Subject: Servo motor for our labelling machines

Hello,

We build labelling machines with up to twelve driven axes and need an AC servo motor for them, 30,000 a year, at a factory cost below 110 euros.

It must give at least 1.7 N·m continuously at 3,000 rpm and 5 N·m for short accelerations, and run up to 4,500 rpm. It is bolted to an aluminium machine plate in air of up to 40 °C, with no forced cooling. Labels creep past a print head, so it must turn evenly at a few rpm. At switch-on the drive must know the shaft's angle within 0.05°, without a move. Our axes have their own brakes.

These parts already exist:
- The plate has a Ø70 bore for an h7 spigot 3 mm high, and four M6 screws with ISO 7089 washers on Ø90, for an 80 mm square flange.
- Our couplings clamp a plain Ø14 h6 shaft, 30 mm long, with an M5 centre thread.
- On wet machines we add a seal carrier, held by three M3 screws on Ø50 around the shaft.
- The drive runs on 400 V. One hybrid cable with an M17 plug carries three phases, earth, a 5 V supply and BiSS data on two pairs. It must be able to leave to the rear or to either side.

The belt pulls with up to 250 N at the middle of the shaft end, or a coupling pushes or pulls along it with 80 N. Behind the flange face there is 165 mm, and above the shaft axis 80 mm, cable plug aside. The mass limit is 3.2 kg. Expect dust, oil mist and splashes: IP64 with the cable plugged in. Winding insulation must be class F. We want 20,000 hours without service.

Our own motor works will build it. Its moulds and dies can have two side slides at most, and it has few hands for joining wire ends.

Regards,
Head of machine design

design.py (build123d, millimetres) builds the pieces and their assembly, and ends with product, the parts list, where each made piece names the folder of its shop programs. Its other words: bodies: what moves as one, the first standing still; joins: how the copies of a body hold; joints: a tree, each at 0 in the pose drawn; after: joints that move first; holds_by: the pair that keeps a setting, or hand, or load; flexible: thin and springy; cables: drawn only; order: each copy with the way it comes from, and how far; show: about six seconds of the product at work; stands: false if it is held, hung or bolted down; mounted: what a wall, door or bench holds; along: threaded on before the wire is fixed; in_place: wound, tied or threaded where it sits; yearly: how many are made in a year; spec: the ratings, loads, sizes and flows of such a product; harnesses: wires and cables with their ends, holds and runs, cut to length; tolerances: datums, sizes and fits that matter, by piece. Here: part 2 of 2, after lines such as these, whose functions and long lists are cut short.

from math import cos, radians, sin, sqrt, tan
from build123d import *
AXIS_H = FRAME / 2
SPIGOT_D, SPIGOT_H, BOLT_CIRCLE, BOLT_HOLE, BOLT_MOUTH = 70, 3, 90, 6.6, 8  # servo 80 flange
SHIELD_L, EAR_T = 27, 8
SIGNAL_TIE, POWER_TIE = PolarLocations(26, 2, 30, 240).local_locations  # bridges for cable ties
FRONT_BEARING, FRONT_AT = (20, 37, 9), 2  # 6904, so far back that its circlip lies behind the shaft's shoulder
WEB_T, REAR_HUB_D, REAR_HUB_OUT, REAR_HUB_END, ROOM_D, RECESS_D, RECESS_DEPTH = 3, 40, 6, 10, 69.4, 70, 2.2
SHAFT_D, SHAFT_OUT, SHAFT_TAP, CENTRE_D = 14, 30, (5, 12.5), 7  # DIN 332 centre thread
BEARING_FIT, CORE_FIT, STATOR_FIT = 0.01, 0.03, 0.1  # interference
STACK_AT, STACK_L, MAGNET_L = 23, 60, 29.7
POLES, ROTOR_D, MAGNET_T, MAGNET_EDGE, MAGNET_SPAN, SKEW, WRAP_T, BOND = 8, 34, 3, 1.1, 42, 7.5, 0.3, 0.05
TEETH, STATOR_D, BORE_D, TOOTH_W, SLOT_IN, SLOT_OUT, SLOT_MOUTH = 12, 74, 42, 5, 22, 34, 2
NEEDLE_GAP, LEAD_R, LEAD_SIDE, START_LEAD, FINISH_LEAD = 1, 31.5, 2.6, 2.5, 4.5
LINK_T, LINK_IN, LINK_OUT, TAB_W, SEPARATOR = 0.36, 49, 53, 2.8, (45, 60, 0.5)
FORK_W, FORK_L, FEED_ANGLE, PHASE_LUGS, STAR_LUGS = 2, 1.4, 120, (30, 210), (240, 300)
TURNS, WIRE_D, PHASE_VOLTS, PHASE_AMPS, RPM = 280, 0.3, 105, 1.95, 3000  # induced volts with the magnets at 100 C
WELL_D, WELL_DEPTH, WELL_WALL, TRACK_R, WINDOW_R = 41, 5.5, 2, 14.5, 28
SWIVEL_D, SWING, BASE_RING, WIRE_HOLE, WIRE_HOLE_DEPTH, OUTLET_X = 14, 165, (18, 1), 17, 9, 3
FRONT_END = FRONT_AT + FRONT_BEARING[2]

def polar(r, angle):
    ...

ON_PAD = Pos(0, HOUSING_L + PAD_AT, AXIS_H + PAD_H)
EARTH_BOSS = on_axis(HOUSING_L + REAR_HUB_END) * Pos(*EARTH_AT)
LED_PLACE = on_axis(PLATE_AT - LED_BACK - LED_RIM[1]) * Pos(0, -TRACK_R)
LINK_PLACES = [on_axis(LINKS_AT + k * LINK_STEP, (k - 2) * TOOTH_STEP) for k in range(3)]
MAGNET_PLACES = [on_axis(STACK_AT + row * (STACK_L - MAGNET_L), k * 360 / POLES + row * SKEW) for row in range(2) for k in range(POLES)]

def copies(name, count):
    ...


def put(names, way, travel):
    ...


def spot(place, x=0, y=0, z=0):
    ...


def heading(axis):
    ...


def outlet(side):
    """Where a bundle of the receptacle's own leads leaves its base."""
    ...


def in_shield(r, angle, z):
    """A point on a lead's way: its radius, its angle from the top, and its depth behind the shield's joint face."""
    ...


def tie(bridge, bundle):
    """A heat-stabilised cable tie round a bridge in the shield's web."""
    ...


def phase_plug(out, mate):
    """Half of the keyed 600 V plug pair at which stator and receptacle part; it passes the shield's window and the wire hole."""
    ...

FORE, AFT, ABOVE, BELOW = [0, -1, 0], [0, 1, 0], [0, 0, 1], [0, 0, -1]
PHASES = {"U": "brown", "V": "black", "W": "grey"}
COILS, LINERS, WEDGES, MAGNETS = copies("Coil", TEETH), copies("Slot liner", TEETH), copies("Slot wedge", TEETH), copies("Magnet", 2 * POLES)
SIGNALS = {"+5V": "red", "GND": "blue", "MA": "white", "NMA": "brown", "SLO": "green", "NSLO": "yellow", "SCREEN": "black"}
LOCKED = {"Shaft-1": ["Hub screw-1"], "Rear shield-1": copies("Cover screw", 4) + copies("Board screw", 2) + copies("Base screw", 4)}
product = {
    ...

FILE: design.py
    "joins": [
        ["Stator core-1", "Housing-1", "press"],  # the housing is shrunk on hot
        *[[name, "Stator core-1", "glue"] for name in LINERS + copies("End insulator", 2)],
        *[[wedge, liner, "glue"] for wedge, liner in zip(WEDGES, LINERS)],
        *[[name, "End insulator-2", "glue"] for name in COILS + ["Link carrier-1"]],
        *[[f"Separator-{k}", f"Phase link-{k}", "glue"] for k in (1, 2, 3)],
        # Each wire end is pulled into its fork and hot-crimped: two electrodes pinch the prongs and burn off the enamel; the forks are drawn open
        *[[name, f"Phase link-{(k + 2) % 3 + 1}", "crimp"] for k, name in enumerate(COILS)],
        *[[name, "Star link-1", "crimp"] for name in COILS],
        *[[name, "Shaft-1", "press"] for name in (*copies("Rotor core", 2), "Front bearing inner-1", "Rear bearing inner-1")],  # the cores go on hot
        *[[f"Balance ring-{k}", other, "glue"] for k in (1, 2) for other in (f"Rotor core-{k}", "Shaft-1")],
        *[[name, other, "glue"] for k, name in enumerate(MAGNETS) for other in (f"Rotor core-{k // POLES + 1}", "Rotor wrap-1")],
        ["Front bearing outer-1", "Housing-1", "glue"],  # retaining compound, against creep and end float in the warm seat
        ["Circlip-1", "Housing-1", "snap"],
        ["Hot sign-1", "Housing-1", "glue"],
        ["Rear shield-1", "Housing-1", "glue"],  # flange sealant; the dry screws on serrated washers carry load and earth
        ["Code disc-1", "Encoder hub-1", "glue"],
        ["LED-1", "Encoder plate-1", "glue"],
        *[[name, holder, "glue"] for holder, screws in LOCKED.items() for name in screws],  # threadlocker
    ],
    "joints": [
        {"name": "shaft", "type": "hinge", "on": "frame", "moves": "rotor", "at": [0, FRONT_END, AXIS_H], "axis": AFT},
        {"name": "swivel", "type": "hinge", "on": "frame", "moves": "elbow", "at": ON_PAD.position, "axis": ABOVE, "range": [-SWING, SWING],
         "holds_by": ["Connector elbow-1", "Connector base-1"]},
    ],
    "tolerances": {
        "Housing": {"features": [{"at": [0, SPIGOT_D / 2, -SPIGOT_H / 2], "size": "h7"}, {"at": [0, STATOR_D / 2, STACK_AT + STACK_L / 2], "size": "JS7"}]},
        "Stator core": {"features": [{"at": [0, (STATOR_D + STATOR_FIT) / 2, STACK_L / 2], "size": "js6"}]},
        "Shaft": {"features": [{"at": [0, SHAFT_D / 2, -SHAFT_OUT / 2], "size": "h6"},
                               {"at": [0, (FRONT_BEARING[0] + BEARING_FIT) / 2, FRONT_END - 1], "size": [-0.008, 0.001]}]},  # 20 k5
    },
    "harnesses": [
        # Fuse and overload protection are in the drive.
        {"name": "Stator", "after": "Star link-1",
         "ends": {"plug": phase_plug(ABOVE, "Power.plug"),
                  **{net: {"on": f"Phase link-{k + 1}", "by": "weld", "at": spot(LINK_PLACES[k], *polar(LEAD_R, FEED_ANGLE), LINK_T), "out": AFT}
                     for k, net in enumerate(PHASES)}},
         "holds": {"fork": {"at": in_shield(27.5, 32, 14), "along": [-1, -0.3, 0.5]}},
         "runs": [["plug", 16, "fork"], *[["fork", 45 - 9 * k, in_shield(28, 22 * k - 26, WEB_T), net] for k, net in enumerate(PHASES)]],
         "wires": [[net, f"plug.{k}", f"{net}.1", f"AWG22 PTFE 600 V {PHASES[net]}", PHASE_AMPS] for k, net in enumerate(PHASES, 1)]},
        {"name": "Power", "after": "Connector base-1",
         "ends": {"socket": outlet(1), "plug": phase_plug(BELOW, "Stator.plug"),
                  "lug": {"on": "Earth screw-1", "by": "ring M3", "at": spot(EARTH_BOSS), "out": [-0.2, 0, 1], "row": AFT, "after": "@earth"}},
         "holds": {"tie": tie(POWER_TIE, 3.6)},
         "runs": [{"via": ["socket", 40, "tie"], "cover": "sleeve"}, ["tie", 26, "lug"], ["tie", 40, in_shield(29, 110, 9), "plug"]],
         "wires": [*[[net, f"socket.{k}", f"plug.{k}", f"AWG22 PTFE 600 V {PHASES[net]}", PHASE_AMPS] for k, net in enumerate(PHASES, 1)],
                   ["PE", "socket.4", "lug.1", "AWG22 PTFE 600 V green-yellow"]]},
        # The drive feeds the encoder with 5 V. Supply, clock and data are three twisted pairs in a screen, on the side away from the phases.
        {"name": "Encoder", "after": "Connector base-1",
         "ends": {"socket": outlet(-1), "strip": {"by": "strip", "at": in_shield(28, -135, 15), "along": [0.5, 0.7, -0.5]},
                  "board": {"board": "Encoder board-1", "ref": "J1", "after": "Encoder board-1"}},
         "holds": {"tie": tie(SIGNAL_TIE, 2.8)},
         "runs": [["socket", 37, "tie", 37, "strip"], ["strip", 32, in_shield(WINDOW_R + 1, -158, SHIELD_L + 2), "board"]],
         "cables": [{"kind": "7x0.05 screened PTFE cable", "d": 2.8, "from": "socket", "to": "strip",
                     "cores": [[net, str(k), str(k), colour, 0.15] for k, (net, colour) in enumerate(SIGNALS.items(), 1)]}],
         "wires": [[net, f"strip.{k}", f"board.{k}", f"AWG30 PTFE {colour}", 0.15] for k, (net, colour) in enumerate(SIGNALS.items(), 1)]},
        {"name": "Lamp", "after": "@lamp",
         "ends": {"led": {"on": "LED-1", "by": "solder", "at": spot(LED_PLACE, z=-3), "out": BELOW, "row": [1, 0, 0], "pitch": 2.54, "after": "LED-1"},
                  "board": {"board": "Encoder board-1", "ref": "J2", "after": "Encoder board-1"}},
         "runs": [["led", 36, in_shield(WINDOW_R, 165, SHIELD_L - 4), in_shield(WINDOW_R, 162, SHIELD_L + 3), "board"]],
         "wires": [["LAMP", "led.2", "board.1", "AWG28 PTFE red", 0.02], ["GND", "led.1", "board.2", "AWG28 PTFE blue", 0.02]]},  # pin 1 is the cathode
    ],
    "order": [
        {"put": ["Housing-1"]},
        {"group": "stator", "steps": [
            {"put": ["Stator core-1"]}, put(LINERS, AFT, 70), put("End insulator-1", FORE, 15), put("End insulator-2", AFT, 15),
            {"put": COILS, "in_place": "wound"}, put(WEDGES, AFT, 80), put("Link carrier-1", AFT, 15),
            *[put(f"{name}-{k}", AFT, 15) for k in (1, 2, 3) for name in ("Phase link", "Separator")], put("Star link-1", AFT, 15)]},
        put("@stator", AFT, 105),
        put(["Front bearing outer-1", "Front bearing inner-1"], FORE, 20),
        put("Circlip-1", FORE, 10),
        {"group": "rotor", "steps": [
            {"put": ["Shaft-1"]}, *[put(name, AFT, 110) for name in ("Balance ring-1", "Rotor core-1", "Rotor core-2", "Balance ring-2")],
            *[put(name, heading(at.x_axis), 10) for name, at in zip(MAGNETS, MAGNET_PLACES)],
            {"put": ["Rotor wrap-1"], "in_place": "wound"}, put(["Rear bearing inner-1", "Rear bearing outer-1"], AFT, 30)]},
        put("@rotor", AFT, 140),  # magnetised north and south out in turn, balanced, and pressed in against a sleeve on the front inner ring
        {"group": "shield", "steps": [{"put": ["Rear shield-1"]}, put("Wave spring-1", FORE, 20)]},
        put("@shield", AFT, 35),
        put(copies("Shield lock washer", 4), AFT, 25),
        put(copies("Shield screw", 4), AFT, 40),
        put("Base O-ring-1", ABOVE, 6),
        put(["Connector base-1", "Connector elbow-1", "Connector insert-1"], ABOVE, 10),
        put(["Base screw-1", "Base screw-3"], ABOVE, 40),
        # The elbow is swung aside for the two screws under it
        *[{"put": [f"Base screw-{k}"], "path": [[0, 0, 6.5], [side * 20, 0, 0]]} for k, side in ((2, -1), (4, 1))],
        {"group": "earth", "steps": [{"put": ["Earth screw-1"]}, put("Earth lock washer-1", FORE, 8)]},
        put("@earth", AFT, 25),
        put("Cover seal-1", AFT, 10),
        {"group": "lamp", "steps": [{"put": ["Encoder plate-1"]}, put("LED-1", FORE, 12)]},
        put("@lamp", AFT, 25),
        put("Encoder hub-1", AFT, 25),
        put("Hub screw-1", AFT, 20),
        # The tracks are centred to 0.005 under a microscope, with the shaft turning in its bearings, before the adhesive is cured by UV
        put("Code disc-1", AFT, 6),
        put("Encoder board-1", AFT, 15),
        put(copies("Board washer", 2), AFT, 10),
        # The board is shifted until the tracks' phases agree, then screwed tight; the angle to the rotor's poles is stored on it
        put(copies("Board screw", 2), AFT, 20),
        put("Cover seal-2", AFT, 15),
        put(copies("Spacer", 4), AFT, 10),
        put("Rear cover-1", AFT, 15),
        put(copies("Cover screw", 4), AFT, 25),
        put("Hot sign-1", ABOVE, 10),
    ],
    "show": [{"move": {"swivel": SWING}, "seconds": 1.2}, {"move": {"swivel": 0}, "seconds": 1.2},
             {"move": {"shaft": 1440}, "seconds": 4, "steady": True}],
    "stands": False,
    "mounted": ["Housing-1"],
    "spec": {
        "mates": [["Housing-1", "servo 80"], ["Shaft-1", "M5"], ["Connector elbow-1", "M17x1"]],  # servo 80 but for its 14 x 30 shaft end
        "volts": 400, "watts": 600, "ip": 64, "size": [80, 177.5, 111.3], "grams": 2750,  # volts at the drive; sealed with the plug on
        # The stator's field drives the shaft itself, with the torque that the induced volts and the current give
        "work": [{"drive": "shaft", "by": "motor", "out": "shaft", "travel": 360, "newtons": 1900, "rated": round(3000 * PHASE_VOLTS * PHASE_AMPS / radians(6 * RPM))}],
        "loads": [{"joint": "shaft", "newton_metres": 5.7}, {"on": "Shaft-1", "newtons": 300, "way": BELOW, "at": [0, -SHAFT_OUT / 2, AXIS_H]}],
    },
}
